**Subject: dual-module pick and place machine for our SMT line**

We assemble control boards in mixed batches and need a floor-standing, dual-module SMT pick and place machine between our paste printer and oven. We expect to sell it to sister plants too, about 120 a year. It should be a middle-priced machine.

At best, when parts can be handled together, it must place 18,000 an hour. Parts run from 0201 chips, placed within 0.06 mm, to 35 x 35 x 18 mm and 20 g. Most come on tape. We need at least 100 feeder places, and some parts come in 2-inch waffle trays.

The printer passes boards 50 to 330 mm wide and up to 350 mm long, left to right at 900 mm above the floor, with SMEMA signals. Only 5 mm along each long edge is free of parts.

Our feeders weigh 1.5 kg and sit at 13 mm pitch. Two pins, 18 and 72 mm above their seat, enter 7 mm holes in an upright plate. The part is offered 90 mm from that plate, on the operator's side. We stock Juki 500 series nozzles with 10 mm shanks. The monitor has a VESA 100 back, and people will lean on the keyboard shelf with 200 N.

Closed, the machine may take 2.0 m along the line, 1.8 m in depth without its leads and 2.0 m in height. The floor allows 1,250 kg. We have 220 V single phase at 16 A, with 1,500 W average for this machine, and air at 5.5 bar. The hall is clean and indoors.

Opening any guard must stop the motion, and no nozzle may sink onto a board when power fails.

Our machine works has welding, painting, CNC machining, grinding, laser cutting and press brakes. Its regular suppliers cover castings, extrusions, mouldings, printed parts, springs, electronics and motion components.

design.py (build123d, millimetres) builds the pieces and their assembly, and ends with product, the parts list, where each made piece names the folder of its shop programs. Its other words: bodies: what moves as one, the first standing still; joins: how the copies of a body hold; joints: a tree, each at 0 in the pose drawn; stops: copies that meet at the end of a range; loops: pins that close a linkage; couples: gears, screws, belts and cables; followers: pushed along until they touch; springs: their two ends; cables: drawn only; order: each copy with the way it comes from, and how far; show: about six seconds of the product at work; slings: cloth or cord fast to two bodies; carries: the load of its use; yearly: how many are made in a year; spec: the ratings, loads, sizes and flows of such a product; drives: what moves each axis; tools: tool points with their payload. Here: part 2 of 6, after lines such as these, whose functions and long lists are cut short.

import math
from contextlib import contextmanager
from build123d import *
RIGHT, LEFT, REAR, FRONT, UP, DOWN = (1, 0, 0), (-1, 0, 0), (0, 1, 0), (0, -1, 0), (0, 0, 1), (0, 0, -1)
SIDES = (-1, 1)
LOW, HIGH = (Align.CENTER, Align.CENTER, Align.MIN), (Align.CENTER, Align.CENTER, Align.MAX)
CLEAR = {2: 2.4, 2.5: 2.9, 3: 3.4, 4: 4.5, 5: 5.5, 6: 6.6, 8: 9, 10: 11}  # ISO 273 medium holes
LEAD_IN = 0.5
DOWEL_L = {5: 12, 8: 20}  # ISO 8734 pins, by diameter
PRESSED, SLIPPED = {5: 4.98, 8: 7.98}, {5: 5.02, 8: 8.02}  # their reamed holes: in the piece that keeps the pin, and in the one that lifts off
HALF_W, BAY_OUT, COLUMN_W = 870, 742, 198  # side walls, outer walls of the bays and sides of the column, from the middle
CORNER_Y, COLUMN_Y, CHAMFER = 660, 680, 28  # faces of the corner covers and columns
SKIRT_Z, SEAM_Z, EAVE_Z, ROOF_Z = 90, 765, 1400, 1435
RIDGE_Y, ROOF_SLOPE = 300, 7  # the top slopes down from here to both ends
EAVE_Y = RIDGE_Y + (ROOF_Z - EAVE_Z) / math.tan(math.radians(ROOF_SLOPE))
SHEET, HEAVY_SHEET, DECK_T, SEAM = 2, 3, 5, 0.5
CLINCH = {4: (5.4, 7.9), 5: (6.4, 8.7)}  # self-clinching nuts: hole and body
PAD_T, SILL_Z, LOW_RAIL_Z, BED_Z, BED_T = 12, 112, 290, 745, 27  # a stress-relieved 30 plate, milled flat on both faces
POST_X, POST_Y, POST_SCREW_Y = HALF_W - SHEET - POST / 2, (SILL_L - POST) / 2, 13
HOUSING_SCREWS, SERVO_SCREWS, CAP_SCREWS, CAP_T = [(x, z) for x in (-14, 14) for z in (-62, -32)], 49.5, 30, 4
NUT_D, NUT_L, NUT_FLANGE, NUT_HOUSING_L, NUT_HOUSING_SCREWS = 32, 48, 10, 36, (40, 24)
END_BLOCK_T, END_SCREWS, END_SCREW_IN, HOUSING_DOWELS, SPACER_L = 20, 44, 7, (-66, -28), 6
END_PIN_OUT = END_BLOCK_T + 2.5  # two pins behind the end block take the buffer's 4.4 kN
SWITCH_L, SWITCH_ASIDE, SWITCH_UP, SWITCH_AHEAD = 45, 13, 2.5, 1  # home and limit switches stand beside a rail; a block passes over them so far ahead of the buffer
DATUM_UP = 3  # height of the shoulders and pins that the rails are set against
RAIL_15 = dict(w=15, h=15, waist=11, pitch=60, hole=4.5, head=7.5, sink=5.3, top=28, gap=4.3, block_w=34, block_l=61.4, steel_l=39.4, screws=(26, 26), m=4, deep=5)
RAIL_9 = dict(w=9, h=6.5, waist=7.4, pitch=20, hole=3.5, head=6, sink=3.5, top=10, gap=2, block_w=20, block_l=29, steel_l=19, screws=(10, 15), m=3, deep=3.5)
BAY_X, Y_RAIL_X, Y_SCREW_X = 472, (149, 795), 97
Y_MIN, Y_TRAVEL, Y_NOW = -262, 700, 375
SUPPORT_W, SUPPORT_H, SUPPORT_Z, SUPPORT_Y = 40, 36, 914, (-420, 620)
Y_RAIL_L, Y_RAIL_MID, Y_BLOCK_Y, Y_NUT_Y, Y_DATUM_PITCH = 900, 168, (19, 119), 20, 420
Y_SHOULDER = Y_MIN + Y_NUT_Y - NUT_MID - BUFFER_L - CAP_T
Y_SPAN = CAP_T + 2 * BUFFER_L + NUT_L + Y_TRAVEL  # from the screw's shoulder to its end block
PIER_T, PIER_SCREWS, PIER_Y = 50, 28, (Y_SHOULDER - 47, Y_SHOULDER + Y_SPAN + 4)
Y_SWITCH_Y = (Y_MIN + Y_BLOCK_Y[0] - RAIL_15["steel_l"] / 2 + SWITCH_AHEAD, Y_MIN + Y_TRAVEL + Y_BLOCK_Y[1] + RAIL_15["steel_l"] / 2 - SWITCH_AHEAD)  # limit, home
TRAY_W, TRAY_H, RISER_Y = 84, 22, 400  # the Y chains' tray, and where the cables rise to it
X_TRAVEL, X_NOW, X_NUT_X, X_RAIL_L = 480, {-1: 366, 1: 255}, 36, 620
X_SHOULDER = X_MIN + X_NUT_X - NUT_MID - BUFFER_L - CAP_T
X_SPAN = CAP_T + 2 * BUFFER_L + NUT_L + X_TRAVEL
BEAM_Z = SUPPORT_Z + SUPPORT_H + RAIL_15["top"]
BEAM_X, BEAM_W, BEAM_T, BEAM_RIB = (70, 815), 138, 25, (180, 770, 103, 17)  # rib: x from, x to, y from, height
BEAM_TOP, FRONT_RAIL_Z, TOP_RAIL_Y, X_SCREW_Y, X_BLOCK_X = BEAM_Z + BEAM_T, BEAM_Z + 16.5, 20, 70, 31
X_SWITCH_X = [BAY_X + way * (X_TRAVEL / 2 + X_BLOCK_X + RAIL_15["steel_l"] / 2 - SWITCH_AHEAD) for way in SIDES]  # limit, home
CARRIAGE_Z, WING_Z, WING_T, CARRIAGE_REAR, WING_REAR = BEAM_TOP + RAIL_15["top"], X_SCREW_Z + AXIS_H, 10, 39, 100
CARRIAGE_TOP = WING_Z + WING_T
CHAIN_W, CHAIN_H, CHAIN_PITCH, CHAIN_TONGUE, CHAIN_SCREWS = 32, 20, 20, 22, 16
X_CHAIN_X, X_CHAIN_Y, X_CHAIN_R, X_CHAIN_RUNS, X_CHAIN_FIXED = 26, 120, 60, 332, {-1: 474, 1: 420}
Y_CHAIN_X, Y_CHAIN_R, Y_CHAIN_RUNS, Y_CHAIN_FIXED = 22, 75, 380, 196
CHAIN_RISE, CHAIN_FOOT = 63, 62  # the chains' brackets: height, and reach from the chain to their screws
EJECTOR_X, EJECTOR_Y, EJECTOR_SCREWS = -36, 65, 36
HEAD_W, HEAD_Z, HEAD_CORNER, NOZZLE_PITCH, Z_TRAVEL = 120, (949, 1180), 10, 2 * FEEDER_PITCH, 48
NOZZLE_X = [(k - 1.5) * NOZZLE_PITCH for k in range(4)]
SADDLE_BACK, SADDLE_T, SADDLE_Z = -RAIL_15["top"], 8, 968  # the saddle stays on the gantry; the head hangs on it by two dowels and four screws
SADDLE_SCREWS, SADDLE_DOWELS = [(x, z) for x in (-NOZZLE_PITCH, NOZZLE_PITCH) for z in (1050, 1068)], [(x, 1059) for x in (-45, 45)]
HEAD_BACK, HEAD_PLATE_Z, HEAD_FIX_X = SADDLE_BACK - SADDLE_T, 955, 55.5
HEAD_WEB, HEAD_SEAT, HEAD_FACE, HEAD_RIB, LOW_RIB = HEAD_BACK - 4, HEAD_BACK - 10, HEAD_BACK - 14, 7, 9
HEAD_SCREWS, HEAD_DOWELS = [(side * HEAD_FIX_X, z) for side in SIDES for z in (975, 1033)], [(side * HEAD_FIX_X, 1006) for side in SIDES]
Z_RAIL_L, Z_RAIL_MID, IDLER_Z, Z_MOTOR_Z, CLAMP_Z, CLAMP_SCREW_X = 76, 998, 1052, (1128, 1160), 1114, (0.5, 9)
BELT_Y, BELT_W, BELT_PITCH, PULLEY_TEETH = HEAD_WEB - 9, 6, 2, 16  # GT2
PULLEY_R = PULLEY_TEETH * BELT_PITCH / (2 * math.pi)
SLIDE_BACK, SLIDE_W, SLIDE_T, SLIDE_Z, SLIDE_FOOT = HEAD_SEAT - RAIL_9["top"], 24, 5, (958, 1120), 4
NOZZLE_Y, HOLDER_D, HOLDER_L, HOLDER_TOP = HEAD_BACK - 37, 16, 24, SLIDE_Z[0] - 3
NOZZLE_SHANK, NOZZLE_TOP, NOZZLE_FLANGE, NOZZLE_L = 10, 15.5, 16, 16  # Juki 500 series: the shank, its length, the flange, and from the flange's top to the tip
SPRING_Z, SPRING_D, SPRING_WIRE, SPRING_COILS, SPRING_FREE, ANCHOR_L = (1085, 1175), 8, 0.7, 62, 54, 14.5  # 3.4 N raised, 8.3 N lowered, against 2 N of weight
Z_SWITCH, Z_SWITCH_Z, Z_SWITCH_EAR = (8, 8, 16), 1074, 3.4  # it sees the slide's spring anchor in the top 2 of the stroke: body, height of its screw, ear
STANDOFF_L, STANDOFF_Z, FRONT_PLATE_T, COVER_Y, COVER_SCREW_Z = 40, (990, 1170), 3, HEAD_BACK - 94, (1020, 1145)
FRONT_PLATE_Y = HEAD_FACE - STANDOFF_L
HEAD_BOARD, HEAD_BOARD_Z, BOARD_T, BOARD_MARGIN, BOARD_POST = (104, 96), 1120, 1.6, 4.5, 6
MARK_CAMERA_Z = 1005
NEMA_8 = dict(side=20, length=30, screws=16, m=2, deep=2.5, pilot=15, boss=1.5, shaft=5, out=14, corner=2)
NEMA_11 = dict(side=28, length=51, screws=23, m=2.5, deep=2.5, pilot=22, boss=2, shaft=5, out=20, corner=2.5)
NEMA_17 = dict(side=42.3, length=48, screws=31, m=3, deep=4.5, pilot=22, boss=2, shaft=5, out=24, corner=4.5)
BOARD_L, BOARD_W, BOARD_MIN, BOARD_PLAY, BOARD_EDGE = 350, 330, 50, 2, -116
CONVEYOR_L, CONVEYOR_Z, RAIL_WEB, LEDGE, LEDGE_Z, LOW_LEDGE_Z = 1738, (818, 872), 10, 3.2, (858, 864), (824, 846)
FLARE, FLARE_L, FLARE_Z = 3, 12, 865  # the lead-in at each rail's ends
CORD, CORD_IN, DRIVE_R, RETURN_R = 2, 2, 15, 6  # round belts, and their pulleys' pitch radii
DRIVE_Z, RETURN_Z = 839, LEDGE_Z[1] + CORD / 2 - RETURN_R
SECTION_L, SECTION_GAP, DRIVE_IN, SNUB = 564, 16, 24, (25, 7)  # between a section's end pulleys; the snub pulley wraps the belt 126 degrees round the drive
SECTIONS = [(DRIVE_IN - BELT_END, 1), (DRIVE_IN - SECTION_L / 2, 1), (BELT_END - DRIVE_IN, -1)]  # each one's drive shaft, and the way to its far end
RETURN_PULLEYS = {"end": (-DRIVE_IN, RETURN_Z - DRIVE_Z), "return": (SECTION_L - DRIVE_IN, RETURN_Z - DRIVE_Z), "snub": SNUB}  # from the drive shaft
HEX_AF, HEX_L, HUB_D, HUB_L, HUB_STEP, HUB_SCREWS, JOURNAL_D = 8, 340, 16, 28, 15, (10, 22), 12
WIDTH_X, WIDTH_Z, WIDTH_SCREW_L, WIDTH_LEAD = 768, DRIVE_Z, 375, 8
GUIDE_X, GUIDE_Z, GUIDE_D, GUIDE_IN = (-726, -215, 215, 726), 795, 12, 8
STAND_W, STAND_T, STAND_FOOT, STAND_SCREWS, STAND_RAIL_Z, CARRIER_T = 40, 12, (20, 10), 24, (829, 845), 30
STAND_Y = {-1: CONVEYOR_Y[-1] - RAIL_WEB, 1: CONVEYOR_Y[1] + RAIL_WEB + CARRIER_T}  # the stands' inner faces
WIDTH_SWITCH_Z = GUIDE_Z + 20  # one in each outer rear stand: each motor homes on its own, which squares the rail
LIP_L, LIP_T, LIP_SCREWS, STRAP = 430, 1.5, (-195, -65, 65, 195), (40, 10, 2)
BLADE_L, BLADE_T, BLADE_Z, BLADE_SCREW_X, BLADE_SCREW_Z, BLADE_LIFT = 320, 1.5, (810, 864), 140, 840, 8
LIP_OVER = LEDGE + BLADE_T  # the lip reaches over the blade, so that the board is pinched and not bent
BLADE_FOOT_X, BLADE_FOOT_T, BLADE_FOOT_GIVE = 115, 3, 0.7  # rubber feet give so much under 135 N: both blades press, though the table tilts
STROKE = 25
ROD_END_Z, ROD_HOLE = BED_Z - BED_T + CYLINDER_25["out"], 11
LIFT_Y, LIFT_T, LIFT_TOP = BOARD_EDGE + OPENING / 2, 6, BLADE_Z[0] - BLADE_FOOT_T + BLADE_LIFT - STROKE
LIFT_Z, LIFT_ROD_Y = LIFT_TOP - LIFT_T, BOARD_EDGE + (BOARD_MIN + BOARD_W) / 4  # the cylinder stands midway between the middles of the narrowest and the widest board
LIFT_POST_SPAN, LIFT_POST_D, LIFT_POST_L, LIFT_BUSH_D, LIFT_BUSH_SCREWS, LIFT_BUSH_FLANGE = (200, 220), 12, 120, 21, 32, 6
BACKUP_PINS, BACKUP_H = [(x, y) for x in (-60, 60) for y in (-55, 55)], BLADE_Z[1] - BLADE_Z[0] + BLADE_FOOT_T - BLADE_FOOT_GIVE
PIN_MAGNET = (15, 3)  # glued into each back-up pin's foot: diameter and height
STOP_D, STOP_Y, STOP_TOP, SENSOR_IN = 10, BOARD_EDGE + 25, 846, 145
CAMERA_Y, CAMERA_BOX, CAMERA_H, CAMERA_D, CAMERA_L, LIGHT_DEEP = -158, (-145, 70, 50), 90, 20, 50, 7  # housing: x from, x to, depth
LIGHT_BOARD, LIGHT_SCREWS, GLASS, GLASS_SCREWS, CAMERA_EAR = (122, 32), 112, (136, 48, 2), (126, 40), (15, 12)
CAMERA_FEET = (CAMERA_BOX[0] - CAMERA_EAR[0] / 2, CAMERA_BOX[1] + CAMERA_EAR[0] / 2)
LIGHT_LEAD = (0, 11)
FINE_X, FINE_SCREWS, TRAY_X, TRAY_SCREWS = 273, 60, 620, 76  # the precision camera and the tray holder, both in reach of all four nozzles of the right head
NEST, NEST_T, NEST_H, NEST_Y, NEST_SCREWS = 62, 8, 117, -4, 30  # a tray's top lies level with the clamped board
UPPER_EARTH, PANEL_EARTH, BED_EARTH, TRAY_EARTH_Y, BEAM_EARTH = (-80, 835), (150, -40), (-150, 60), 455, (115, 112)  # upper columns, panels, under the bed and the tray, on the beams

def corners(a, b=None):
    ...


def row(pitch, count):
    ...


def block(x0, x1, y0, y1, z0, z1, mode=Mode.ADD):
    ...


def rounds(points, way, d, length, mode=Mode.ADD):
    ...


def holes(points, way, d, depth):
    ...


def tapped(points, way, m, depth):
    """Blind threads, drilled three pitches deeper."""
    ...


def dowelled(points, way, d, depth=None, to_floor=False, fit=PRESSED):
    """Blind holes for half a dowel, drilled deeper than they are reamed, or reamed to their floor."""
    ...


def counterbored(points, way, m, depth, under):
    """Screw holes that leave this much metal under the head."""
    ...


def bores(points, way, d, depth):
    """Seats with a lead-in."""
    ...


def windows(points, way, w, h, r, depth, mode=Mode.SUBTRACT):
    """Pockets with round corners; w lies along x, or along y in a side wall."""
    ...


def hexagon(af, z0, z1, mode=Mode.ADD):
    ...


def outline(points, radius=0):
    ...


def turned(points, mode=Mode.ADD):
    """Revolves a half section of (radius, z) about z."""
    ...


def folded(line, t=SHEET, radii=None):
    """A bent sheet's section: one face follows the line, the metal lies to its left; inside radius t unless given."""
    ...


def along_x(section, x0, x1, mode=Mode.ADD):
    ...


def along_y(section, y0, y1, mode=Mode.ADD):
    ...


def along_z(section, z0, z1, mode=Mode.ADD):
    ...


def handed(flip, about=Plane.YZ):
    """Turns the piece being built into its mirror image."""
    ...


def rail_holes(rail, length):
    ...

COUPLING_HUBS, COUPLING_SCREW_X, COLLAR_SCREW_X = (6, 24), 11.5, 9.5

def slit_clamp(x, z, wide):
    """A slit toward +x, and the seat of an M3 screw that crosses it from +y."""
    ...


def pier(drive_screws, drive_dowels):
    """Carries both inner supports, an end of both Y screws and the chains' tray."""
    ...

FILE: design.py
def make_front_pier():
    shoulder = Y_SHOULDER - PIER_Y[0]
    return pier([(x, shoulder + z) for x, z in HOUSING_SCREWS], [(0, shoulder + z) for z in HOUSING_DOWELS])


def make_rear_pier():
    face = Y_SHOULDER + Y_SPAN - PIER_Y[1]
    return pier([(x, face + END_SCREW_IN) for x in row(END_SCREWS, 2)], [(x, face + END_PIN_OUT) for x in row(END_SCREWS, 2)])


Y_DATUM_PINS = [(RAIL_15["w"] / 2 + 2.5, Y_RAIL_MID + y) for y in row(Y_DATUM_PITCH, 3)]  # the rail is set against them
Y_BLOCK_PINS = [(Y_RAIL_X[0] + RAIL_15["block_w"] / 2 + 2.5, y) for y in Y_BLOCK_Y]  # under the beam: they square it on the inner blocks
SWITCH_THREAD = 16


def make_y_support():
    """Its ground faces are masked and stay bare."""
    with BuildPart() as support:
        block(-SUPPORT_W / 2, SUPPORT_W / 2, *SUPPORT_Y, 0, SUPPORT_H)
        counterbored([(0, y + dy, SUPPORT_H) for y in PIER_Y for dy in row(PIER_SCREWS, 2)], DOWN, 8, SUPPORT_H, 26)
        tapped([(0, Y_RAIL_MID + y, SUPPORT_H) for y in rail_holes(RAIL_15, Y_RAIL_L)], DOWN, 4, 8)
        dowelled([(x, y, SUPPORT_H) for x, y in Y_DATUM_PINS], DOWN, 5, DOWEL_L[5] - DATUM_UP)
        dowelled([(0, y, 0) for y in PIER_Y], UP, 8, to_floor=True, fit=SLIPPED)
        holes([(-SWITCH_ASIDE, y, 0) for y in Y_SWITCH_Y], UP, 8, SWITCH_THREAD)
        holes([(-SWITCH_ASIDE, y, SUPPORT_H) for y in Y_SWITCH_Y], DOWN, 8.5, SUPPORT_H - SWITCH_THREAD)
    return support.part


Y_BLOCK_SCREWS = [(x + dx, y + dy) for x in Y_RAIL_X for y in Y_BLOCK_Y for dx, dy in corners(*RAIL_15["screws"])]
Y_NUT_SCREWS = [(Y_SCREW_X + x, Y_NUT_Y + y) for x, y in corners(*NUT_HOUSING_SCREWS)]
CHAIN_ROW = row(CHAIN_SCREWS, 2)


def x_beam(side):
    """In the right module's x, with y = 0 on its front face and z = 0 underneath."""
    rib_from, rib_to, rib_y, rib_h = BEAM_RIB
    rail_x = [BAY_X + x for x in rail_holes(RAIL_15, X_RAIL_L)]
    with BuildPart() as beam:
        block(*BEAM_X, 0, BEAM_W, 0, BEAM_T)
        block(rib_from, rib_to, rib_y, BEAM_W, BEAM_T, BEAM_T + rib_h)  # stiffens it, and carries the chain
        block(rib_from, rib_to, 0, TOP_RAIL_Y - RAIL_15["w"] / 2, BEAM_T, BEAM_T + DATUM_UP)  # the rails' shoulders
        block(*BEAM_X, -DATUM_UP, 0, 0, FRONT_RAIL_Z - BEAM_Z - RAIL_15["w"] / 2)
        counterbored([(x, y, BEAM_T) for x, y in Y_BLOCK_SCREWS], DOWN, 4, BEAM_T, 16)
        counterbored([(x, y, BEAM_T) for x, y in Y_NUT_SCREWS], DOWN, 5, BEAM_T, 12)
        tapped([(x, 0, FRONT_RAIL_Z - BEAM_Z) for x in rail_x], REAR, 4, 8)
        tapped([(x, TOP_RAIL_Y, BEAM_T) for x in rail_x] + [(Y_CHAIN_X + CHAIN_FOOT, X_CHAIN_Y + y, BEAM_T) for y in CHAIN_ROW], DOWN, 4, 8)
        tapped([(X_CHAIN_FIXED[side] - CHAIN_TONGUE / 2, X_CHAIN_Y + y, BEAM_T + rib_h) for y in CHAIN_ROW], DOWN, 4, 8)
        tapped([(X_SHOULDER + z, X_SCREW_Y + y, BEAM_T) for y, z in HOUSING_SCREWS + [(y, X_SPAN + END_SCREW_IN) for y in row(END_SCREWS, 2)]], DOWN, 5, 12)
        dowelled([(X_SHOULDER + z, X_SCREW_Y + y, BEAM_T) for y, z in [(0, z) for z in HOUSING_DOWELS] + [(y, X_SPAN + END_PIN_OUT) for y in row(END_SCREWS, 2)]], DOWN, 5)
        dowelled([(x, y, 0) for x, y in Y_BLOCK_PINS], UP, 5)
        holes([(x, TOP_RAIL_Y + SWITCH_ASIDE, 0) for x in X_SWITCH_X], UP, 8, BEAM_T)
        tapped([(*BEAM_EARTH, BEAM_T)], DOWN, 5, 9)
        handed(side < 0)
    return beam.part


def make_left_x_beam():
    return x_beam(-1)


def make_right_x_beam():
    return x_beam(1)


X_BLOCK_SCREWS = [(side * X_BLOCK_X + x, y) for side in SIDES for x, y in corners(*RAIL_15["screws"])]
X_NUT_SCREWS = [(X_NUT_X + x, X_SCREW_Y + y) for y, x in corners(*NUT_HOUSING_SCREWS)]
CARRIAGE_FLOOR = 8


def x_carriage(side):
    """Rides on the top rail and reaches over the screw; z = 0 on its blocks."""
    top = CARRIAGE_TOP - CARRIAGE_Z
    with BuildPart() as carriage:
        block(-HEAD_W / 2, HEAD_W / 2, SADDLE_BACK, CARRIAGE_REAR, 0, top)
        block(-HEAD_W / 2, HEAD_W / 2, CARRIAGE_REAR, WING_REAR, top - WING_T, top)
        windows([(0, 7, top)], DOWN, HEAD_W - 12, 34, 7.5, top - CARRIAGE_FLOOR)
        counterbored([(x, TOP_RAIL_Y + y, top) for x, y in X_BLOCK_SCREWS], DOWN, 4, top, CARRIAGE_FLOOR)
        counterbored([(x, y, top) for x, y in X_NUT_SCREWS], DOWN, 5, WING_T, 4.5)
        holes([(X_CHAIN_X + x, X_CHAIN_Y - CHAIN_FOOT, top) for x in CHAIN_ROW] + [(EJECTOR_X + x, EJECTOR_Y, top) for x in row(EJECTOR_SCREWS, 2)], DOWN, 4, WING_T)
        tapped([(x, SADDLE_BACK, z - CARRIAGE_Z) for x, z in SADDLE_SCREWS], REAR, 5, 11)
        dowelled([(x, SADDLE_BACK, z - CARRIAGE_Z) for x, z in SADDLE_DOWELS], REAR, 5)
        handed(side < 0)
    return carriage.part


def make_left_x_carriage():
    return x_carriage(-1)


def make_right_x_carriage():
    return x_carriage(1)


def make_chain_bracket():
    """The origin lies under the chain's screws, at the height of the foot."""
    with BuildPart() as bracket:
        along_y(folded([(CHAIN_FOOT + 10, SHEET), (24, SHEET), (24, CHAIN_RISE), (-CHAIN_W / 2, CHAIN_RISE)]), -15, 15)
        holes([(CHAIN_FOOT, y, 0) for y in CHAIN_ROW], UP, CLEAR[4], SHEET)
        holes([(x, 0, CHAIN_RISE) for x in CHAIN_ROW], DOWN, CLINCH[4][0], SHEET)
    return bracket.part


def make_chain_tray():
    with BuildPart() as tray:
        along_y(folded([(-TRAY_W / 2, TRAY_H), (-TRAY_W / 2, 0), (TRAY_W / 2, 0), (TRAY_W / 2, TRAY_H)]), PIER_Y[0] - 15, PIER_Y[1] + 15)
        holes([(side * Y_CHAIN_X, y, 0) for side in SIDES for y in PIER_Y], UP, CLEAR[5], SHEET)
        holes([(side * Y_CHAIN_X + x, Y_CHAIN_FIXED + CHAIN_TONGUE / 2, 0) for side in SIDES for x in CHAIN_ROW], UP, CLINCH[4][0], SHEET)
        windows([(0, RISER_Y - 25, 0)], UP, 72, 90, 8, SHEET)
    return tray.part


def cable_chain(radius, runs, moving):
    """The fixed end is the origin; the loop lies toward +x, the moving end at x = moving; both straight runs add up to runs."""
    loop, mid = (runs + moving) / 2, radius + CHAIN_H / 2

    def band(half):
        with BuildSketch() as sketch:
            with Locations((loop, mid)):
                Circle(radius + half)
                Circle(radius - half, mode=Mode.SUBTRACT)
                Rectangle(2 * mid, 3 * mid, align=(Align.MAX, Align.CENTER), mode=Mode.SUBTRACT)
            for x, z in ((0, mid - radius), (moving, mid + radius)):
                with Locations((x, z)):
                    Rectangle(loop - x, 2 * half, align=(Align.MIN, Align.CENTER))
        return sketch.sketch

    def link(s):
        turn = min(max(s - loop, 0) / radius, math.pi)
        x = min(s, loop) + radius * math.sin(turn) - max(s - loop - math.pi * radius, 0)
        return Location((x, 0, mid - radius * math.cos(turn)), (0, -math.degrees(turn), 0))

    links = [link(k * CHAIN_PITCH) for k in range(1, int((runs + math.pi * radius) / CHAIN_PITCH))]
    with BuildPart() as chain:
        along_y(band(CHAIN_H / 2), -CHAIN_W / 2, CHAIN_W / 2)
        along_y(band(CHAIN_H / 2 - 2), 3 - CHAIN_W / 2, CHAIN_W / 2 - 3, Mode.SUBTRACT)
        with Locations(*links):
            Box(9, CHAIN_W - 6, CHAIN_H + 4, mode=Mode.SUBTRACT)  # between the crossbars
        with Locations(*[place * Pos(0, 0, -CHAIN_H / 2) for place in links]):
            Box(2, CHAIN_W, 10, mode=Mode.SUBTRACT)  # between the links' side plates
        for x, z in ((0, 0), (moving, 2 * radius)):
            block(x - CHAIN_TONGUE, x, -CHAIN_W / 2, CHAIN_W / 2, z, z + 2)
            holes([(x - CHAIN_TONGUE / 2, y, z) for y in CHAIN_ROW], UP, CLEAR[4], 2)
    return chain.part


X_CHAIN_END = {side: X_NOW[side] + X_CHAIN_X + CHAIN_TONGUE / 2 - X_CHAIN_FIXED[side] for side in SIDES}
Y_CHAIN_END = Y_CHAIN_FIXED - (Y_NOW + X_CHAIN_Y - CHAIN_TONGUE / 2)


def make_left_x_chain():
    return cable_chain(X_CHAIN_R, X_CHAIN_RUNS, X_CHAIN_END[-1])


def make_right_x_chain():
    return cable_chain(X_CHAIN_R, X_CHAIN_RUNS, X_CHAIN_END[1])


def make_y_chain():
    return cable_chain(Y_CHAIN_R, Y_CHAIN_RUNS, Y_CHAIN_END)


# ---------------------------------------------------------------- heads: x from the head's middle, y from the beam's front face

HEAD_RIB_X = (HEAD_W - HEAD_RIB) / 2
Z_MOTORS = [(x, Z_MOTOR_Z[k % 2]) for k, x in enumerate(NOZZLE_X)]
Z_BLOCK_UP = Z_RAIL_MID + Z_TRAVEL / 2
STANDOFFS = [(side * HEAD_RIB_X, z) for side in SIDES for z in STANDOFF_Z]
COVER_SCREW_Y = (HEAD_BACK + HEAD_FACE) / 2 - 1
BELT_TAKE_UP = 1  # each Z motor shifts by this in its slots, to tension its belt


def board_holes(size):
    return corners(size[0] - 2 * BOARD_MARGIN, size[1] - 2 * BOARD_MARGIN)


SADDLE_UNDER = {4: 3.5, 5: 2.7}  # metal under its sunk screws' heads


def make_head_saddle():
    with BuildPart() as saddle:
        block(-HEAD_W / 2, HEAD_W / 2, HEAD_BACK, SADDLE_BACK, SADDLE_Z, CARRIAGE_TOP)
        for m, points in ((4, [(x, FRONT_RAIL_Z + z) for x, z in X_BLOCK_SCREWS]), (5, SADDLE_SCREWS)):
            counterbored([(x, HEAD_BACK, z) for x, z in points], REAR, m, SADDLE_T, SADDLE_UNDER[m])
        for d, points in ((4, HEAD_SCREWS), (PRESSED[5], HEAD_DOWELS), (SLIPPED[5], SADDLE_DOWELS)):
            holes([(x, HEAD_BACK, z) for x, z in points], REAR, d, SADDLE_T)
    return saddle.part


def make_head_plate():
    run = Z_TRAVEL + RAIL_9["block_l"]
    web_from = Z_RAIL_MID + run / 2 + 5
    with BuildPart() as plate:
        block(-HEAD_W / 2, HEAD_W / 2, HEAD_FACE, HEAD_BACK, HEAD_PLATE_Z, HEAD_Z[1])
        windows([(0, HEAD_FACE, Z_RAIL_MID)], REAR, HEAD_W - 2 * LOW_RIB, run, 2.5, HEAD_SEAT - HEAD_FACE)  # its ends stop the Z blocks
        windows([(0, HEAD_FACE, HEAD_Z[1])], REAR, HEAD_W - 2 * HEAD_RIB, 2 * (HEAD_Z[1] - web_from), 3.5, HEAD_WEB - HEAD_FACE)
        for d, points in ((CLEAR[4], HEAD_SCREWS), (SLIPPED[5], HEAD_DOWELS)):
            holes([(x, HEAD_FACE, z) for x, z in points], REAR, d, HEAD_BACK - HEAD_FACE)
        tapped([(x, HEAD_SEAT, Z_RAIL_MID + z) for x in NOZZLE_X for z in rail_holes(RAIL_9, Z_RAIL_L)], REAR, 3, 6)
        web = HEAD_BACK - HEAD_WEB
        holes([(x, HEAD_WEB, IDLER_Z) for x in NOZZLE_X], REAR, 3, web)
        holes([(x, HEAD_WEB, z) for x, z in Z_MOTORS], REAR, NEMA_11["pilot"] + BELT_TAKE_UP, web)
        windows([(x + dx, HEAD_WEB, z + dz) for x, z in Z_MOTORS for dx, dz in corners(NEMA_11["screws"])], REAR, 3, 3 + BELT_TAKE_UP, 1.5, web)
        tapped([(x, HEAD_FACE, z) for x, z in STANDOFFS], REAR, 3, 7.5)
        for side in SIDES:
            holes([(side * HEAD_W / 2, COVER_SCREW_Y, z) for z in COVER_SCREW_Z], (-side, 0, 0), 3, LOW_RIB)
    return plate.part


def make_z_slide():
    """Drawn raised, with x = 0 on its nozzle."""
    face = SLIDE_BACK - SLIDE_T
    with BuildPart() as slide:
        block(-SLIDE_W / 2, SLIDE_W / 2, face, SLIDE_BACK, *SLIDE_Z)
        block(-SLIDE_W / 2, SLIDE_W / 2, NOZZLE_Y - SLIDE_W / 2, face, SLIDE_Z[0], SLIDE_Z[0] + SLIDE_FOOT)
        holes([(0, NOZZLE_Y, SLIDE_Z[0])], UP, NEMA_8["pilot"] + 0.1, SLIDE_FOOT)
        holes([(x, NOZZLE_Y + y, SLIDE_Z[0]) for x, y in corners(NEMA_8["screws"])], UP, CLEAR[2], SLIDE_FOOT)
        holes([(x, face, Z_BLOCK_UP + z) for z, x in corners(*RAIL_9["screws"])], REAR, CLEAR[3], SLIDE_T)
        holes([(x, face, CLAMP_Z) for x in CLAMP_SCREW_X], REAR, CLEAR[2], SLIDE_T)
        holes([(0, face, SPRING_Z[0])], REAR, 3, SLIDE_T)
        windows([(0, face, 1056)], REAR, 14, 36, 7, SLIDE_T)
    return slide.part


BELT_BACK, BELT_LAND, BELT_TOOTH = 0.38, 0.25, [(0.2, 0.7), (0.5, 0.45), (0.7, 0)]  # GT2, about the pitch line
CLAMP_H = 12


def make_belt_clamp():
    """The belt is pushed edgewise into the toothed slot, which the slide then shuts; z = 0 at its screws."""
    teeth = [CLAMP_H / 2 - (CLAMP_Z + CLAMP_H / 2 - IDLER_Z) % BELT_PITCH - k * BELT_PITCH + BELT_PITCH / 2 for k in range(CLAMP_H // BELT_PITCH + 1)]
    floor = BELT_Y + BELT_W / 2 + 0.2
    with BuildPart() as clamp:
        block(-3, SLIDE_W / 2, SLIDE_BACK, floor + 2.5, -CLAMP_H / 2, CLAMP_H / 2)
        block(PULLEY_R - BELT_LAND, PULLEY_R + BELT_BACK, SLIDE_BACK, floor, -CLAMP_H, CLAMP_H, Mode.SUBTRACT)
        with Locations(*[(PULLEY_R - BELT_LAND - 0.35, (SLIDE_BACK + floor) / 2, z) for z in teeth]):
            Box(0.8, floor - SLIDE_BACK, 1.4, mode=Mode.SUBTRACT)
        holes([(x, SLIDE_BACK, 0) for x in CLAMP_SCREW_X], REAR, 1.7, 12)
    return clamp.part


def timing_belt(centres):
    """Round two pulleys on z, at the origin and at x = centres."""
    half_turn = math.pi * PULLEY_R

    def point(s, out):
        lap, s = divmod(s, centres + half_turn)
        turn = max(s - centres, 0) / PULLEY_R
        x, y = min(s, centres) + (PULLEY_R + out) * math.sin(turn), -(PULLEY_R + out) * math.cos(turn)
        return (centres - x, -y) if lap % 2 else (x, y)

    tooth = [(-u, h) for u, h in BELT_TOOTH[::-1]] + BELT_TOOTH
    inside = [point((k + 0.5) * BELT_PITCH + u, -BELT_LAND - h) for k in range(round(2 * (centres + half_turn) / BELT_PITCH)) for u, h in tooth]
    with BuildPart() as belt:
        with BuildSketch(Plane.XY.offset(-BELT_W / 2)):
            with Locations((centres / 2, 0)):
                SlotCenterToCenter(centres, 2 * (PULLEY_R + BELT_BACK))
            Polygon(*inside, align=None, mode=Mode.SUBTRACT)
        extrude(amount=BELT_W)
    return belt.part


def make_short_z_belt():
    return timing_belt(Z_MOTOR_Z[0] - IDLER_Z)


def make_long_z_belt():
    return timing_belt(Z_MOTOR_Z[1] - IDLER_Z)


def toothed_wheel(z):
    """Teeth and flanges of a GT2 pulley, 9 wide from z."""
    with BuildSketch() as teeth:
        Circle(PULLEY_R - BELT_LAND)
        with PolarLocations(PULLEY_R - BELT_LAND, PULLEY_TEETH, start_angle=180 / PULLEY_TEETH):
            Rectangle(1.5, 1.3, mode=Mode.SUBTRACT)
    along_z(teeth.sketch, z, z + 9)
    rounds([(0, 0, z), (0, 0, z + 8)], UP, 13, 1)


def make_z_pulley():
    with BuildPart() as pulley:
        Cylinder(6.5, 6, align=LOW)
        toothed_wheel(6)
        holes([(0, 0, 0)], UP, NEMA_11["shaft"], 15)
        holes([(0, 0, 3)], REAR, 3, 7)
    return pulley.part


IDLER_SEAT, IDLER_BORE, IDLER_CLIP = HEAD_WEB - BELT_Y - 4.5, 3, (2.3, 0.6)  # its height on the stud, its bore, and the clip's groove


def make_z_idler():
    with BuildPart() as idler:
        toothed_wheel(IDLER_SEAT)
        Hole(IDLER_BORE / 2 + 0.03)
    return idler.part


def make_z_idler_stud():
    r, (root, wide), start = IDLER_BORE / 2, IDLER_CLIP, IDLER_SEAT + 9.1
    with BuildPart() as stud:
        turned([(0, -3.8), (r, -3.8), (r, start), (root / 2, start), (root / 2, start + wide), (r, start + wide), (r, start + 1.5), (r - 0.3, start + 1.8), (0, start + 1.8)])
        hexagon(5.5, 0, IDLER_SEAT - 0.1)
    return stud.part


def stepper(size):
    """The flange's face is z = 0, the body lies below, the socket at -y."""
    with BuildPart() as motor:
        Box(size["side"], size["side"], size["length"], align=HIGH)
        chamfer(motor.edges().filter_by(Axis.Z), size["corner"])
        Cylinder(size["pilot"] / 2, size["boss"], align=LOW)
        holes([(x, y, 0) for x, y in corners(size["screws"])], DOWN, size["m"], size["deep"])
        holes([(0, 0, size["boss"])], DOWN, size["shaft"] + 0.1, size["length"] + size["boss"] if size is NEMA_8 else 20)
        block(-5, 5, -size["side"] / 2, -size["side"] / 2 - 3, 1 - size["length"], 7 - size["length"])
    return motor.part


def stepper_shaft(size):
    with BuildPart() as shaft:
        rounds([(0, 0, size["out"])], DOWN, size["shaft"], size["out"] + (size["length"] - 0.1 if size is NEMA_8 else 17.9))
        chamfer(shaft.edges().sort_by(Axis.Z)[-1], 0.3)
        if size is NEMA_8:
            Hole(1.25)  # the vacuum's way; this shaft stays round, so that it seals in the holder
        else:
            block(-3, 3, size["shaft"] / 2 - 0.5, 3, 4 if size is NEMA_11 else 7, size["out"], Mode.SUBTRACT)  # flat for the set screw
    return shaft.part


def make_rotary_joint():
    """Seals on the hollow shaft's upper end; takes a 4 mm hose."""
    with BuildPart() as joint:
        turned([(1.25, 0), (6, 0), (6, 8), (4.5, 9), (4.5, 18), (2, 18), (2, 10), (1.25, 10)])
    return joint.part


HOLDER_SOCKET, DETENT_Z, DETENT_DEEP = NOZZLE_TOP + 0.5, 6, 0.7  # from the holder's mouth, as is the seal
HOLDER_SCREW_Z = (-3.5, DETENT_Z - HOLDER_L)
SEAL_Z, SEAL_D, SEAL_W = 11.5, 11.6, 1.5  # the O-ring stays in the holder, above the plunger: only the shank's smooth end enters it, and squeezes it by 18%
MOUTH, MOUTH_L = 0.5, 1.5


def make_nozzle_holder():
    """The top face is z = 0; a set screw holds it on the shaft, a ball plunger holds the nozzle."""
    with BuildPart() as holder:
        Cylinder(HOLDER_D / 2, HOLDER_L, align=HIGH)
        chamfer(holder.edges().filter_by(GeomType.CIRCLE), LEAD_IN)
        holes([(0, 0, 0)], DOWN, NEMA_8["shaft"], HOLDER_L)
        holes([(0, 0, -HOLDER_L)], UP, NOZZLE_SHANK, HOLDER_SOCKET)
        with Locations((0, 0, -HOLDER_L)):
            Cone(NOZZLE_SHANK / 2 + MOUTH, NOZZLE_SHANK / 2, MOUTH_L, align=LOW, mode=Mode.SUBTRACT)
        holes([(0, 0, SEAL_Z - SEAL_W / 2 - HOLDER_L)], UP, SEAL_D, SEAL_W)
        holes([(0, 0, z) for z in HOLDER_SCREW_Z], FRONT, 3, HOLDER_D / 2)
    return holder.part


# The nozzles are bought: a hardened black body, and in it a sprung ceramic tip, which is keyed without play
NOZZLE_PLAY, NOZZLE_BORE, NOZZLE_MOUTH = 0.04, 2, -7
TIP_D, TIP_COLLAR, TIP_PLAY, TIP_SEAT, TIP_TOP, TIP_STROKE = 4, 5, 0.03, -2, 0, 4.5
TIP_SPRING_D, TIP_SPRING_WIRE, TIP_SPRING_COILS, TIP_SPRING_FREE, TIP_SPRING_TOP = 3.6, 0.35, 14, 21, 14  # 2.2 to 3.6 N; the vacuum draws the tip in with 0.9
TIPS = {"Micro tip": (0.2, 0.5), "Fine tip": (0.4, 0.7), "Medium tip": (1, 1.5), "Large tip": (5, 8.5)}  # bore and nose: for 0201, 0402, 0805 to small ICs, and parts up to 20 g (1.4 N)


def make_nozzle():
    """The flange's top is z = 0; its matt underside is the part's background for the cameras."""
    r, flange = (NOZZLE_SHANK - NOZZLE_PLAY) / 2, NOZZLE_FLANGE / 2
    with BuildPart() as nozzle:
        turned([(0, NOZZLE_MOUTH), (3.5, NOZZLE_MOUTH), (3.5, -4), (flange, -2), (flange, 0), (r, 0), (r, NOZZLE_TOP - MOUTH_L), (r - MOUTH, NOZZLE_TOP), (0, NOZZLE_TOP)])
        with Locations((0, 0, DETENT_Z)):
            Torus(r - DETENT_DEEP + 1, 1, mode=Mode.SUBTRACT)
        for d, start, end in ((TIP_D, NOZZLE_MOUTH, TIP_SPRING_TOP), (TIP_COLLAR, TIP_SEAT, TIP_TOP + TIP_STROKE), (NOZZLE_BORE, 0, NOZZLE_TOP)):
            holes([(0, 0, start)], UP, d, end - start)
    return nozzle.part


def nozzle_tip(bore, nose):
    """Drawn in its nozzle's frame, let right out."""
    r, collar, neck = (TIP_D - TIP_PLAY) / 2, (TIP_COLLAR - 0.1) / 2, NOZZLE_MOUTH - TIP_STROKE - 0.5
    with BuildPart() as tip:
        turned([(bore / 2, -NOZZLE_L), (nose / 2, -NOZZLE_L), (nose / 2, 1.2 - NOZZLE_L), (r, neck), (r, TIP_SEAT), (collar, TIP_SEAT), (collar, TIP_TOP), (NOZZLE_BORE / 2, TIP_TOP),
                (NOZZLE_BORE / 2, neck), (bore / 2, 1.2 - NOZZLE_L)])
    return tip.part


def make_tip_spring():
    with BuildPart() as spring:
        Cylinder(TIP_SPRING_D / 2, TIP_SPRING_TOP - TIP_TOP, align=LOW)
        Hole(TIP_SPRING_D / 2 - TIP_SPRING_WIRE)
    return spring.part


def make_nozzle_seal():
    with BuildPart() as seal:
        Torus((NOZZLE_SHANK + SEAL_D) / 4, 0.5)
    return seal.part


def make_ball_plunger():
    with BuildPart() as plunger:
        turned([(0, -6), (0.7, -5.8), (0.8, -5.3), (1.5, -5.1), (1.5, 0), (0, 0)])
        hexagon(1.5, -1.5, 0, Mode.SUBTRACT)
    return plunger.part


ANCHOR_NECK = 1.25


def make_spring_anchor():
    start, end = ANCHOR_L - SPRING_D / 2, ANCHOR_L + SPRING_D / 2
    with BuildPart() as anchor:
        turned([(0, -3), (1.5, -3), (1.5, 0), (2, 0), (2, start), (ANCHOR_NECK, start), (ANCHOR_NECK, end), (2, end), (2, end + 1), (0, end + 1)])
        hexagon(5.5, 0, 3)
    return anchor.part


SPRING_L = SPRING_Z[1] - SPRING_Z[0] - 2 * ANCHOR_NECK


def make_z_home_switch():
    """Lies flat on y = 0 with its screw at the origin; the sensing face looks toward +y at its upper end."""
    wide, thick, long = Z_SWITCH
    with BuildPart() as switch:
        block(-wide / 2, wide / 2, 0, Z_SWITCH_EAR, -wide, long)
        block(-wide / 2, wide / 2, 0, thick, wide / 2, long)
        holes([(0, 0, 0)], REAR, 3.2, Z_SWITCH_EAR)
    return switch.part


def make_z_spring():
    with BuildPart() as spring:
        Cylinder(SPRING_D / 2, SPRING_L, align=LOW)
        Hole(SPRING_D / 2 - SPRING_WIRE)
    return spring.part


def standoff(length, stud):
    with BuildPart() as post:
        hexagon(5.5, 0, length)
        Cylinder(1.5, stud, align=HIGH)
        holes([(0, 0, length)], DOWN, 3, min(length - 0.6, 8))
    return post.part


MARK_CAMERA_SCREWS = [(x, MARK_CAMERA_Z + 18) for x in (-10, 10)]
LEAD_WINDOW_Z = 1056


def make_head_front_plate():
    y = FRONT_PLATE_Y
    with BuildPart() as plate:
        windows([(0, y, sum(HEAD_Z) / 2 + 12)], FRONT, HEAD_W, HEAD_Z[1] - HEAD_Z[0] - 24, 2, FRONT_PLATE_T, Mode.ADD)
        holes([(x, y, z) for x, z in STANDOFFS + MARK_CAMERA_SCREWS], FRONT, CLEAR[3], FRONT_PLATE_T)
        holes([(x, y, z) for x in NOZZLE_X for z in (SPRING_Z[1], Z_SWITCH_Z)] + [(x, y, HEAD_BOARD_Z + z) for x, z in board_holes(HEAD_BOARD)], FRONT, 3, FRONT_PLATE_T)
        windows([(0, y, LEAD_WINDOW_Z)], FRONT, 100, 24, 5, FRONT_PLATE_T)  # for the leads of rotation motors and switches
        windows([(math.copysign(HEAD_W / 2, x), y, z) for x, z in HEAD_SCREWS], FRONT, 18, 10, 2, FRONT_PLATE_T)  # the key's way to the head's screws
    return plate.part


def make_head_cover():
    half = HEAD_W / 2 + SHEET
    with BuildPart() as cover:
        along_z(folded([(-half, HEAD_BACK), (-half, COVER_Y), (half, COVER_Y), (half, HEAD_BACK)]), *HEAD_Z)
        flat, low = half - 2 * SHEET, HEAD_Z[0] + HEAD_CORNER
        for side in SIDES:  # its lower corners pass over the Y supports
            along_y(outline([(side * (flat - HEAD_CORNER), HEAD_Z[0]), (side * half, HEAD_Z[0]), (side * half, low), (side * flat, low)]), COVER_Y, HEAD_BACK, Mode.SUBTRACT)
        holes([(-half, COVER_SCREW_Y, z) for z in COVER_SCREW_Z], RIGHT, CLEAR[3], 2 * half)
    return cover.part


def circuit_board(size):
    with BuildPart() as board:
        Box(*size, BOARD_T, align=LOW)
        holes([(x, y, 0) for x, y in board_holes(size)], UP, 3.2, BOARD_T)
    return board.part


def make_head_board():
    return circuit_board(HEAD_BOARD)


def make_fiducial_camera():
    """Looks down; its back is y = 0, the underside of its 29 mm body z = 0."""
    with BuildPart() as camera:
        block(-14.5, 14.5, -29, 0, 0, 36)
        rounds([(0, -16, 0)], DOWN, 22, 42)
        rounds([(0, -16, -42)], DOWN, 30, 10)  # ring light
        holes([(0, -16, -52)], UP, 16, 6)
        holes([(x, 0, z - MARK_CAMERA_Z) for x, z in MARK_CAMERA_SCREWS], FRONT, 3, 6)
    return camera.part


EJECTOR_PORTS = row(11, 4)


def make_ejector_block():
    """Four ejectors on a manifold, each with vacuum and release valves, filter and switch."""
    with BuildPart() as ejectors:
        block(-23, 23, -35, 35, 0, 14)
        with Locations(*[(x, y, 14) for x in EJECTOR_PORTS for y in (-20, 20)]):
            Box(10, 28, 24, align=LOW)
        rounds([(x, -27, 38) for x in EJECTOR_PORTS], UP, 8, 7)
        holes([(x, 0, 0) for x in row(EJECTOR_SCREWS, 2)], UP, CLEAR[4], 14)
    return ejectors.part

# ---------------------------------------------------------------- conveyor and upward cameras

CLIP_ROOM = 19  # the lugs of a circlip DIN 471, 12 turn in it
NUT_HOLES = [(x * 8, z * 8) for x, z in ((1, 0), (-1, 0))]  # two of the four on the lead screw nut's 16 mm circle


def conveyor_rail(end):
    """Its inner face is y = 0; the front rail carries the motors, the rear one the nuts and the sliding pulleys."""
    outward, face = (0, end, 0), -end * LEDGE
    with BuildPart() as rail:
        block(-CONVEYOR_L / 2, CONVEYOR_L / 2, 0, end * RAIL_WEB, *CONVEYOR_Z)
        for x, way in SECTIONS:
            block(x + way * (RETURN_R + 2 - DRIVE_IN), x + way * (SECTION_L - DRIVE_IN - RETURN_R - 2), 0, face, *LEDGE_Z)  # the belt slides on it
        for side in SIDES:
            block(side * BAY_X - BLADE_L / 2, side * BAY_X + BLADE_L / 2, 0, face, *LOW_LEDGE_Z)
            tip = side * CONVEYOR_L / 2
            along_z(outline([(tip, 0), (tip, end * FLARE), (tip - side * FLARE_L, 0)]), FLARE_Z, CONVEYOR_Z[1], Mode.SUBTRACT)
        tapped([(side * BAY_X + x, face, BLADE_SCREW_Z) for side in SIDES for x in (-BLADE_SCREW_X, BLADE_SCREW_X)], outward, 3, 7)
        tapped([(side * BAY_X + x, end * RAIL_WEB / 2, CONVEYOR_Z[1]) for side in SIDES for x in LIP_SCREWS], DOWN, 3, 6)
        holes([(x + way * dx, 0, DRIVE_Z + dz) for x, way in SECTIONS for dx, dz in RETURN_PULLEYS.values()], outward, 4, RAIL_WEB)
        holes([(x, 0, z) for x in GUIDE_X for z in STAND_RAIL_Z], outward, 5, RAIL_WEB)
        drives, widths = [(x, 0, DRIVE_Z) for x, _ in SECTIONS], [(side * WIDTH_X, 0, WIDTH_Z) for side in SIDES]
        if end < 0:
            holes(drives + widths, outward, NEMA_17["pilot"] + 0.1, RAIL_WEB)
            counterbored([(x + dx, 0, z + dz) for x, _, z in drives + widths for dx, dz in corners(NEMA_17["screws"])], outward, 3, RAIL_WEB, 6.2)
        else:
            bores(drives, outward, BONDED_SEAT, 5)  # bearing 6801
            holes(drives, outward, CLIP_ROOM, RAIL_WEB)
            holes(widths, outward, 10.4, RAIL_WEB)
            holes([(x + dx, 0, z + dz) for x, _, z in widths for dx, dz in NUT_HOLES], outward, 3, RAIL_WEB)
    return rail.part


def make_front_conveyor_rail():
    return conveyor_rail(-1)


def make_rear_conveyor_rail():
    return conveyor_rail(1)


def stand(top, d, heights):
    """Its inner face is y = 0, with the guide shaft's seat; its foot is screwed down from above."""
    reach, thick = STAND_FOOT
    with BuildPart() as plate:
        block(-STAND_W / 2, STAND_W / 2, -STAND_T, 0, 0, top - BED_Z)
        block(-STAND_W / 2, STAND_W / 2, -STAND_T - reach, 0, 0, thick)
        bores([(0, 0, GUIDE_Z - BED_Z)], FRONT, GUIDE_D, GUIDE_IN)
        holes([(x, -STAND_T - reach / 2, 0) for x in row(STAND_SCREWS, 2)], UP, CLEAR[6], thick)
        holes([(0, 0, z - BED_Z) for z in heights], FRONT, d, STAND_T)
    return plate.part


def make_front_stand():
    return stand(CONVEYOR_Z[1], CLEAR[5], STAND_RAIL_Z)


def make_rear_stand():
    return stand(WIDTH_SWITCH_Z + 10, 8, [WIDTH_SWITCH_Z])


def make_rail_carrier():
    """The origin lies on the guide shaft, in the face that carries the rear rail."""
    with BuildPart() as carrier:
        block(-STAND_W / 2, STAND_W / 2, 0, CARRIER_T, -17, STAND_RAIL_Z[1] + 9 - GUIDE_Z)
        bores([(0, CARRIER_T, 0)], FRONT, BONDED_SEAT, CARRIER_T)
        counterbored([(0, CARRIER_T, z - GUIDE_Z) for z in STAND_RAIL_Z], FRONT, 5, CARRIER_T, STAND_T)
    return carrier.part


def sleeve(bore, outside, length):
    with BuildPart() as ring:
        Cylinder(outside / 2, length, align=LOW)
        Hole(bore / 2)
    return ring.part


def make_stop_collar():
    with BuildPart() as collar:
        turned([(GUIDE_D / 2, 0), (14, 0), (14, 10), (GUIDE_D / 2, 10)])
        slit_clamp(COLLAR_SCREW_X, 5, 10)
    return collar.part


def make_guide_shaft():
    with BuildPart() as shaft:
        Cylinder(GUIDE_D / 2, STAND_Y[1] - STAND_Y[-1] + 2 * GUIDE_IN, align=LOW)
        chamfer(shaft.edges().filter_by(GeomType.CIRCLE), LEAD_IN)
    return shaft.part


CORD_WHEEL, CORD_GROOVE = (0.2, 3.8), 1.25  # a cord pulley's faces from the rail, and its groove's radius


def cord_wheel(radius):
    rounds([(0, 0, CORD_WHEEL[0])], UP, 2 * (radius - CORD / 2 + CORD_GROOVE), CORD_WHEEL[1] - CORD_WHEEL[0])
    with Locations((0, 0, CORD_IN)):
        Torus(radius - CORD / 2 + CORD_GROOVE, CORD_GROOVE, mode=Mode.SUBTRACT)


def make_drive_pulley():
    """Also couples the motor to the hexagon shaft; z = 0 is the rail's inner face."""
    with BuildPart() as pulley:
        cord_wheel(DRIVE_R)
        rounds([(0, 0, CORD_WHEEL[1])], UP, HUB_D, HUB_L - CORD_WHEEL[1])
        holes([(0, 0, 0)], UP, NEMA_17["shaft"], HUB_L)
        holes([(0, 0, HUB_STEP)], UP, HEX_SEAT, HUB_L)
        holes([(0, 0, z) for z in HUB_SCREWS], REAR, 3, HUB_D / 2)
    return pulley.part


JOURNAL_L, JOURNAL_SHOULDER, CLIP_GROOVE, HEX_PLAY, HEX_SEAT, RETURN_BORE = 8, 14.4, (11.5, -6.1, -5), 0.2, 9.3, 5.1
BONDED_SEAT = 21.03  # for bearing 6801 and the ball bush, which a press would bind; set with retaining compound


def make_sliding_pulley():
    r, (root, start, end) = JOURNAL_D / 2, CLIP_GROOVE
    with BuildPart() as pulley:
        cord_wheel(DRIVE_R)
        turned([(0, -JOURNAL_L), (r - LEAD_IN, -JOURNAL_L), (r, LEAD_IN - JOURNAL_L), (r, start), (root / 2, start), (root / 2, end), (r, end), (r, 0), (JOURNAL_SHOULDER / 2, 0),
                (JOURNAL_SHOULDER / 2, CORD_WHEEL[0]), (0, CORD_WHEEL[0])])
        hexagon(HEX_AF + HEX_PLAY, -JOURNAL_L, CORD_WHEEL[1], Mode.SUBTRACT)
    return pulley.part


def make_return_pulley():
    with BuildPart() as pulley:
        cord_wheel(RETURN_R)
        holes([(0, 0, 0)], UP, RETURN_BORE, CORD_WHEEL[1])
    return pulley.part


def make_pulley_stud():
    """The shoulder's end is z = 0; the flat head keeps within the board's clear edge."""
    with BuildPart() as stud:
        turned([(0, -8), (2, -8), (2, 0), (2.5, 0), (2.5, 4), (4, 4), (4, 5), (0, 5)])
        hexagon(2.5, 2.5, 5, Mode.SUBTRACT)
    return stud.part


HEX_NOSE, HEX_CHAMFER = HEX_AF - 2 * LEAD_IN, 1.5


def make_hexagon_shaft():
    nose, full = HEX_NOSE / 2, HEX_NOSE / 2 + HEX_CHAMFER
    with BuildPart() as shaft:
        hexagon(HEX_AF, 0, HEX_L)
        turned([(0, 0), (nose, 0), (full, HEX_CHAMFER), (full, HEX_L - HEX_CHAMFER), (nose, HEX_L), (0, HEX_L)], Mode.INTERSECT)
    return shaft.part


def make_conveyor_belt():
    """Round cord; the drive pulley is the origin, y is up, and the section lies toward +x. It runs clockwise, and the other way round the snub pulley."""
    wheels = [(Vector(RETURN_PULLEYS[name]), r) for name, r in (("end", RETURN_R), ("return", RETURN_R), ("snub", -RETURN_R))] + [(Vector(), DRIVE_R)]
    runs = []
    for (a, from_r), (b, to_r) in zip(wheels, wheels[1:] + wheels[:1]):
        slope = math.atan2((b - a).Y, (b - a).X) - math.asin((from_r - to_r) / (b - a).length)
        left = Vector(-math.sin(slope), math.cos(slope))
        runs.append((a + left * from_r, b + left * to_r))
    with BuildPart() as belt:
        with BuildLine() as loop:
            for (start, finish), (onward, _) in zip(runs, runs[1:] + runs[:1]):
                Line(start, finish)
                TangentArc(finish, onward, tangent=(finish - start).normalized())
        with BuildSketch(Plane(runs[0][0], z_dir=RIGHT)):
            Circle(CORD / 2)
        sweep(path=loop.wire())
    return belt.part


def make_width_screw():
    with BuildPart() as screw:
        rounds([(0, 0, -17.9)], UP, NEMA_17["shaft"], 20)
        rounds([(0, 0, 2.1)], UP, 8, WIDTH_SCREW_L - 2.1)
    return screw.part


def make_width_nut():
    """The flange's seat is z = 0, the barrel lies below."""
    with BuildPart() as nut:
        Cylinder(11, 3.5, align=LOW)
        Cylinder(5.1, 11.5, align=HIGH)
        Hole(4.1)
        with PolarLocations(8, 4):
            Hole(1.75)
    return nut.part


def make_clamp_lip():
    with BuildPart() as lip:
        windows([(0, LIP_OVER / 2, 0)], UP, LIP_L, RAIL_WEB + LIP_OVER, 1, LIP_T, Mode.ADD)
        holes([(x, 0, 0) for x in LIP_SCREWS], UP, CLEAR[3], LIP_T)
    return lip.part


def make_lip_strap():
    """Spreads a screw's pull along the lip."""
    with BuildPart() as strap:
        windows([(0, 0, 0)], UP, *STRAP[:2], 1, STRAP[2], Mode.ADD)
        holes([(0, 0, 0)], UP, CLEAR[3], STRAP[2])
    return strap.part


def make_clamp_blade():
    """Lifts the board's edge off the belt and presses it under the lip; z = 0 at its screws."""
    with BuildPart() as blade:
        windows([(0, 0, sum(BLADE_Z) / 2 - BLADE_SCREW_Z)], REAR, BLADE_L, BLADE_Z[1] - BLADE_Z[0], 2, BLADE_T, Mode.ADD)
        windows([(x, 0, -BLADE_LIFT / 2) for x in (-BLADE_SCREW_X, BLADE_SCREW_X)], REAR, 4.2, BLADE_LIFT + 4.1, 2.1, BLADE_T)
    return blade.part


def make_blade_foot():
    """A length of rubber channel; the blade's lower edge is z = 0."""
    with BuildPart() as foot:
        block(-10, 10, -1.5, BLADE_T + 1.5, -BLADE_FOOT_T, 5)
        block(-10, 10, 0, BLADE_T, 0, 5, Mode.SUBTRACT)
    return foot.part


LIFT_SCREWS, LIFT_THREAD, LIFT_SINK = [*corners(*LIFT_POST_SPAN), (0, LIFT_ROD_Y - LIFT_Y)], 12, 13.44  # for ISO 10642 heads


def make_lift_table():
    """Steel, for the back-up pins' magnets."""
    with BuildPart() as table:
        windows([(0, 0, 0)], UP, 2 * SENSOR_IN - 20, BOARD_W, 6, LIFT_T, Mode.ADD)
        with Locations(*[(x, y, LIFT_T) for x, y in LIFT_SCREWS]):
            CounterSinkHole(CLEAR[6] / 2, LIFT_SINK / 2, counter_sink_angle=90)
    return table.part


def make_backup_pin():
    """It stands level with the blades and props the board's middle; the operator places these for each board, and takes off those that a narrower rail would meet."""
    with BuildPart() as pin:
        turned([(0, 0), (10, 0), (10, 10), (3, 14), (3, BACKUP_H - 12), (1, BACKUP_H - 6), (1, BACKUP_H), (0, BACKUP_H)])
        holes([(0, 0, 0)], UP, PIN_MAGNET[0] + 0.1, PIN_MAGNET[1])
    return pin.part


def make_pin_magnet():
    with BuildPart() as magnet:
        rounds([(0, 0, 0)], UP, *PIN_MAGNET)
    return magnet.part


def make_lift_post():
    with BuildPart() as post:
        Cylinder(LIFT_POST_D / 2, LIFT_POST_L, align=HIGH)
        chamfer(post.edges().filter_by(GeomType.CIRCLE), LEAD_IN)
        tapped([(0, 0, 0)], DOWN, 6, LIFT_THREAD)
    return post.part


def make_lift_bush():
    """A long ball bush; its flange's seat is z = 0."""
    with BuildPart() as bush:
        windows([(0, 0, 0)], UP, 42, 27, 12, LIFT_BUSH_FLANGE, Mode.ADD)
        Cylinder(LIFT_BUSH_D / 2 - 0.01, 57 - LIFT_BUSH_FLANGE, align=HIGH)
        Hole(LIFT_POST_D / 2 + 0.02)
        holes([(x, 0, 0) for x in row(LIFT_BUSH_SCREWS, 2)], UP, CLEAR[4], LIFT_BUSH_FLANGE)
    return bush.part


def cylinder_body(size):
    """Its rear face is z = 0; the ports look toward +y."""
    with BuildPart() as body:
        windows([(0, 0, 0)], UP, size["side"], size["side"], 3, size["length"], Mode.ADD)
        holes([(x, y, 0) for x, y in corners(size["screws"])], UP, size["hole"], size["length"])
        holes([(0, 0, 18)], UP, size["rod"] + 0.1, size["length"])
        holes([(0, 0, 18)], UP, size["rod"] + 6, STROKE + 6)
        rounds([(0, size["side"] / 2, z) for z in (6, size["length"] - 6)], REAR, 9, 12)  # push-in fittings
    return body.part


def cylinder_rod(size):
    top = size["length"] + size["out"]
    with BuildPart() as rod:
        rounds([(0, 0, 18)], UP, size["rod"], top - 18)
        rounds([(0, 0, 18)], UP, size["rod"] + 5.9, 6)
        holes([(0, 0, top)], DOWN, size["m"], size["deep"])
    return rod.part


STOP_THREAD, STOP_RELIEF, STOP_CHAMFER, TOMMY_Z = 10, (4.6, 2), 0.7, 32


def rod_extension(top):
    """Screwed into a cylinder's rod, whose end is z = 0."""
    r, (neck, wide) = STOP_D / 2, STOP_RELIEF
    turned([(0, -STOP_THREAD), (3 - STOP_CHAMFER, -STOP_THREAD), (3, STOP_CHAMFER - STOP_THREAD), (3, -wide), (neck / 2, -wide), (neck / 2, 0), (r, 0), (r, top - LEAD_IN), (r - LEAD_IN, top), (0, top)])
    holes([(-r, 0, TOMMY_Z)], RIGHT, 3, STOP_D)  # for a bar to tighten it


def make_stop_pin():
    with BuildPart() as pin:
        rod_extension(STOP_TOP - ROD_END_Z)
    return pin.part


def make_lift_rod():
    with BuildPart() as rod:
        rod_extension(LIFT_Z - ROD_END_Z)
        tapped([(0, 0, LIFT_Z - ROD_END_Z)], DOWN, 6, LIFT_THREAD)
    return rod.part


def make_board_sensor():
    """M12 barrel; the lens is z = 0."""
    with BuildPart() as sensor:
        Cylinder(6, 62, align=HIGH)
        Cylinder(3.5, 70, align=HIGH)
    return sensor.part


LIGHT_Z = CAMERA_H - LIGHT_DEEP
CAMERA_SCREW_Z = LIGHT_Z - 25


def make_camera_housing():
    """Four cameras at the nozzles' pitch under a light board and a glass, and the reject bin."""
    start, end, deep = CAMERA_BOX
    with BuildPart() as housing:
        block(start, end, -deep / 2, deep / 2, 0, CAMERA_H)
        block(start - CAMERA_EAR[0], end + CAMERA_EAR[0], -deep / 2, deep / 2, 0, CAMERA_EAR[1])
        windows([(0, 0, CAMERA_H)], DOWN, LIGHT_BOARD[0] + 6, LIGHT_BOARD[1] + 2, 3.5, LIGHT_DEEP)
        windows([(start + 37, 0, CAMERA_H)], DOWN, 60, deep - 10, 7.5, 30)
        block(-54, 54, -deep, deep, 0, 20, Mode.SUBTRACT)  # cable way
        holes([(x, 0, LIGHT_Z) for x in NOZZLE_X], DOWN, CAMERA_D, LIGHT_Z)
        holes([(x, 0, CAMERA_SCREW_Z) for x in NOZZLE_X], FRONT, 4, deep / 2)
        holes([(*LIGHT_LEAD, LIGHT_Z)], DOWN, 7, LIGHT_Z)
        tapped([(x, 0, LIGHT_Z) for x in row(LIGHT_SCREWS, 2)], DOWN, 3, 6)
        tapped([(x, y, CAMERA_H) for x, y in corners(*GLASS_SCREWS)], DOWN, 3, 6)
        holes([(x, 0, 0) for x in CAMERA_FEET], UP, CLEAR[6], CAMERA_EAR[1])
    return housing.part


def make_part_camera():
    with BuildPart() as camera:
        Cylinder(CAMERA_D / 2 - 0.02, CAMERA_L, align=HIGH)
        holes([(0, 0, 0)], DOWN, 11, 2)
    return camera.part


LIGHT_HOLE = 13


def make_light_board():
    with BuildPart() as board:
        Box(*LIGHT_BOARD, BOARD_T, align=LOW)
        holes([(x, 0, 0) for x in NOZZLE_X], UP, LIGHT_HOLE, BOARD_T)
        holes([(x, 0, 0) for x in row(LIGHT_SCREWS, 2)], UP, 3.2, BOARD_T)
    return board.part


def make_camera_glass():
    with BuildPart() as glass:
        windows([(0, 0, 0)], UP, *GLASS[:2], 2, GLASS[2], Mode.ADD)
        holes([(x, y, 0) for x, y in corners(*GLASS_SCREWS)], UP, CLEAR[3], GLASS[2])
    return glass.part


def make_precision_camera():
    with BuildPart() as camera:
        windows([(0, 0, 0)], UP, FINE_SCREWS + 12, 44, 4, 6, Mode.ADD)
        windows([(0, 0, 0)], UP, 44, 44, 3, 46, Mode.ADD)
        turned([(0, 46), (16, 46), (16, 74), (27, 74), (27, CAMERA_H), (23, CAMERA_H), (13, 78), (0, 78)])  # lens and ring light
        holes([(x, 0, 0) for x in row(FINE_SCREWS, 2)], UP, CLEAR[5], 6)
    return camera.part


def make_tray_holder():
    with BuildPart() as holder:
        along_x(folded([(-25, 0), (28, 0), (28, NEST_H), (-25, NEST_H)], HEAVY_SHEET), -TRAY_SCREWS / 2 - 10, TRAY_SCREWS / 2 + 10)
        for side in SIDES:
            block(side * 28, side * TRAY_SCREWS, -30, 30, NEST_H - 2 * HEAVY_SHEET, NEST_H, Mode.SUBTRACT)
        holes([(x, 0, 0) for x in row(TRAY_SCREWS, 2)], UP, CLEAR[5], HEAVY_SHEET)
        holes([(x, NEST_Y, NEST_H) for x in row(NEST_SCREWS, 2)], DOWN, CLEAR[4], HEAVY_SHEET)
    return holder.part


def make_tray_nest():
    with BuildPart() as nest:
        Box(NEST, NEST, NEST_T, align=LOW)
        windows([(0, 0, NEST_T)], DOWN, 51.8, 51.8, 2.5, 2)  # takes a 2 inch waffle pack
        holes([(x, 0, 0) for x in row(NEST_SCREWS, 2)], UP, 4, NEST_T)
    return nest.part

# ---------------------------------------------------------------- covers: drawn for the front right, in the machine's own frame

SLOPE = math.radians(ROOF_SLOPE)
UPPER_Z = (SEAM_Z + SEAM, EAVE_Z - SHEET)
CORNER_LINE = [(BAY_OUT, CHAMFER - CORNER_Y), (BAY_OUT + CHAMFER, -CORNER_Y), (HALF_W - CHAMFER, -CORNER_Y), (HALF_W, CHAMFER - CORNER_Y), (HALF_W, -POST_Y - SEAM / 2)]
COLUMN_LINE = [(-COLUMN_W, CHAMFER - COLUMN_Y), (CHAMFER - COLUMN_W, -COLUMN_Y), (COLUMN_W - CHAMFER, -COLUMN_Y), (COLUMN_W, CHAMFER - COLUMN_Y)]
TOP_LINE = [(-EAVE_Y, EAVE_Z), (-RIDGE_Y, ROOF_Z), (RIDGE_Y, ROOF_Z), (EAVE_Y, EAVE_Z)]
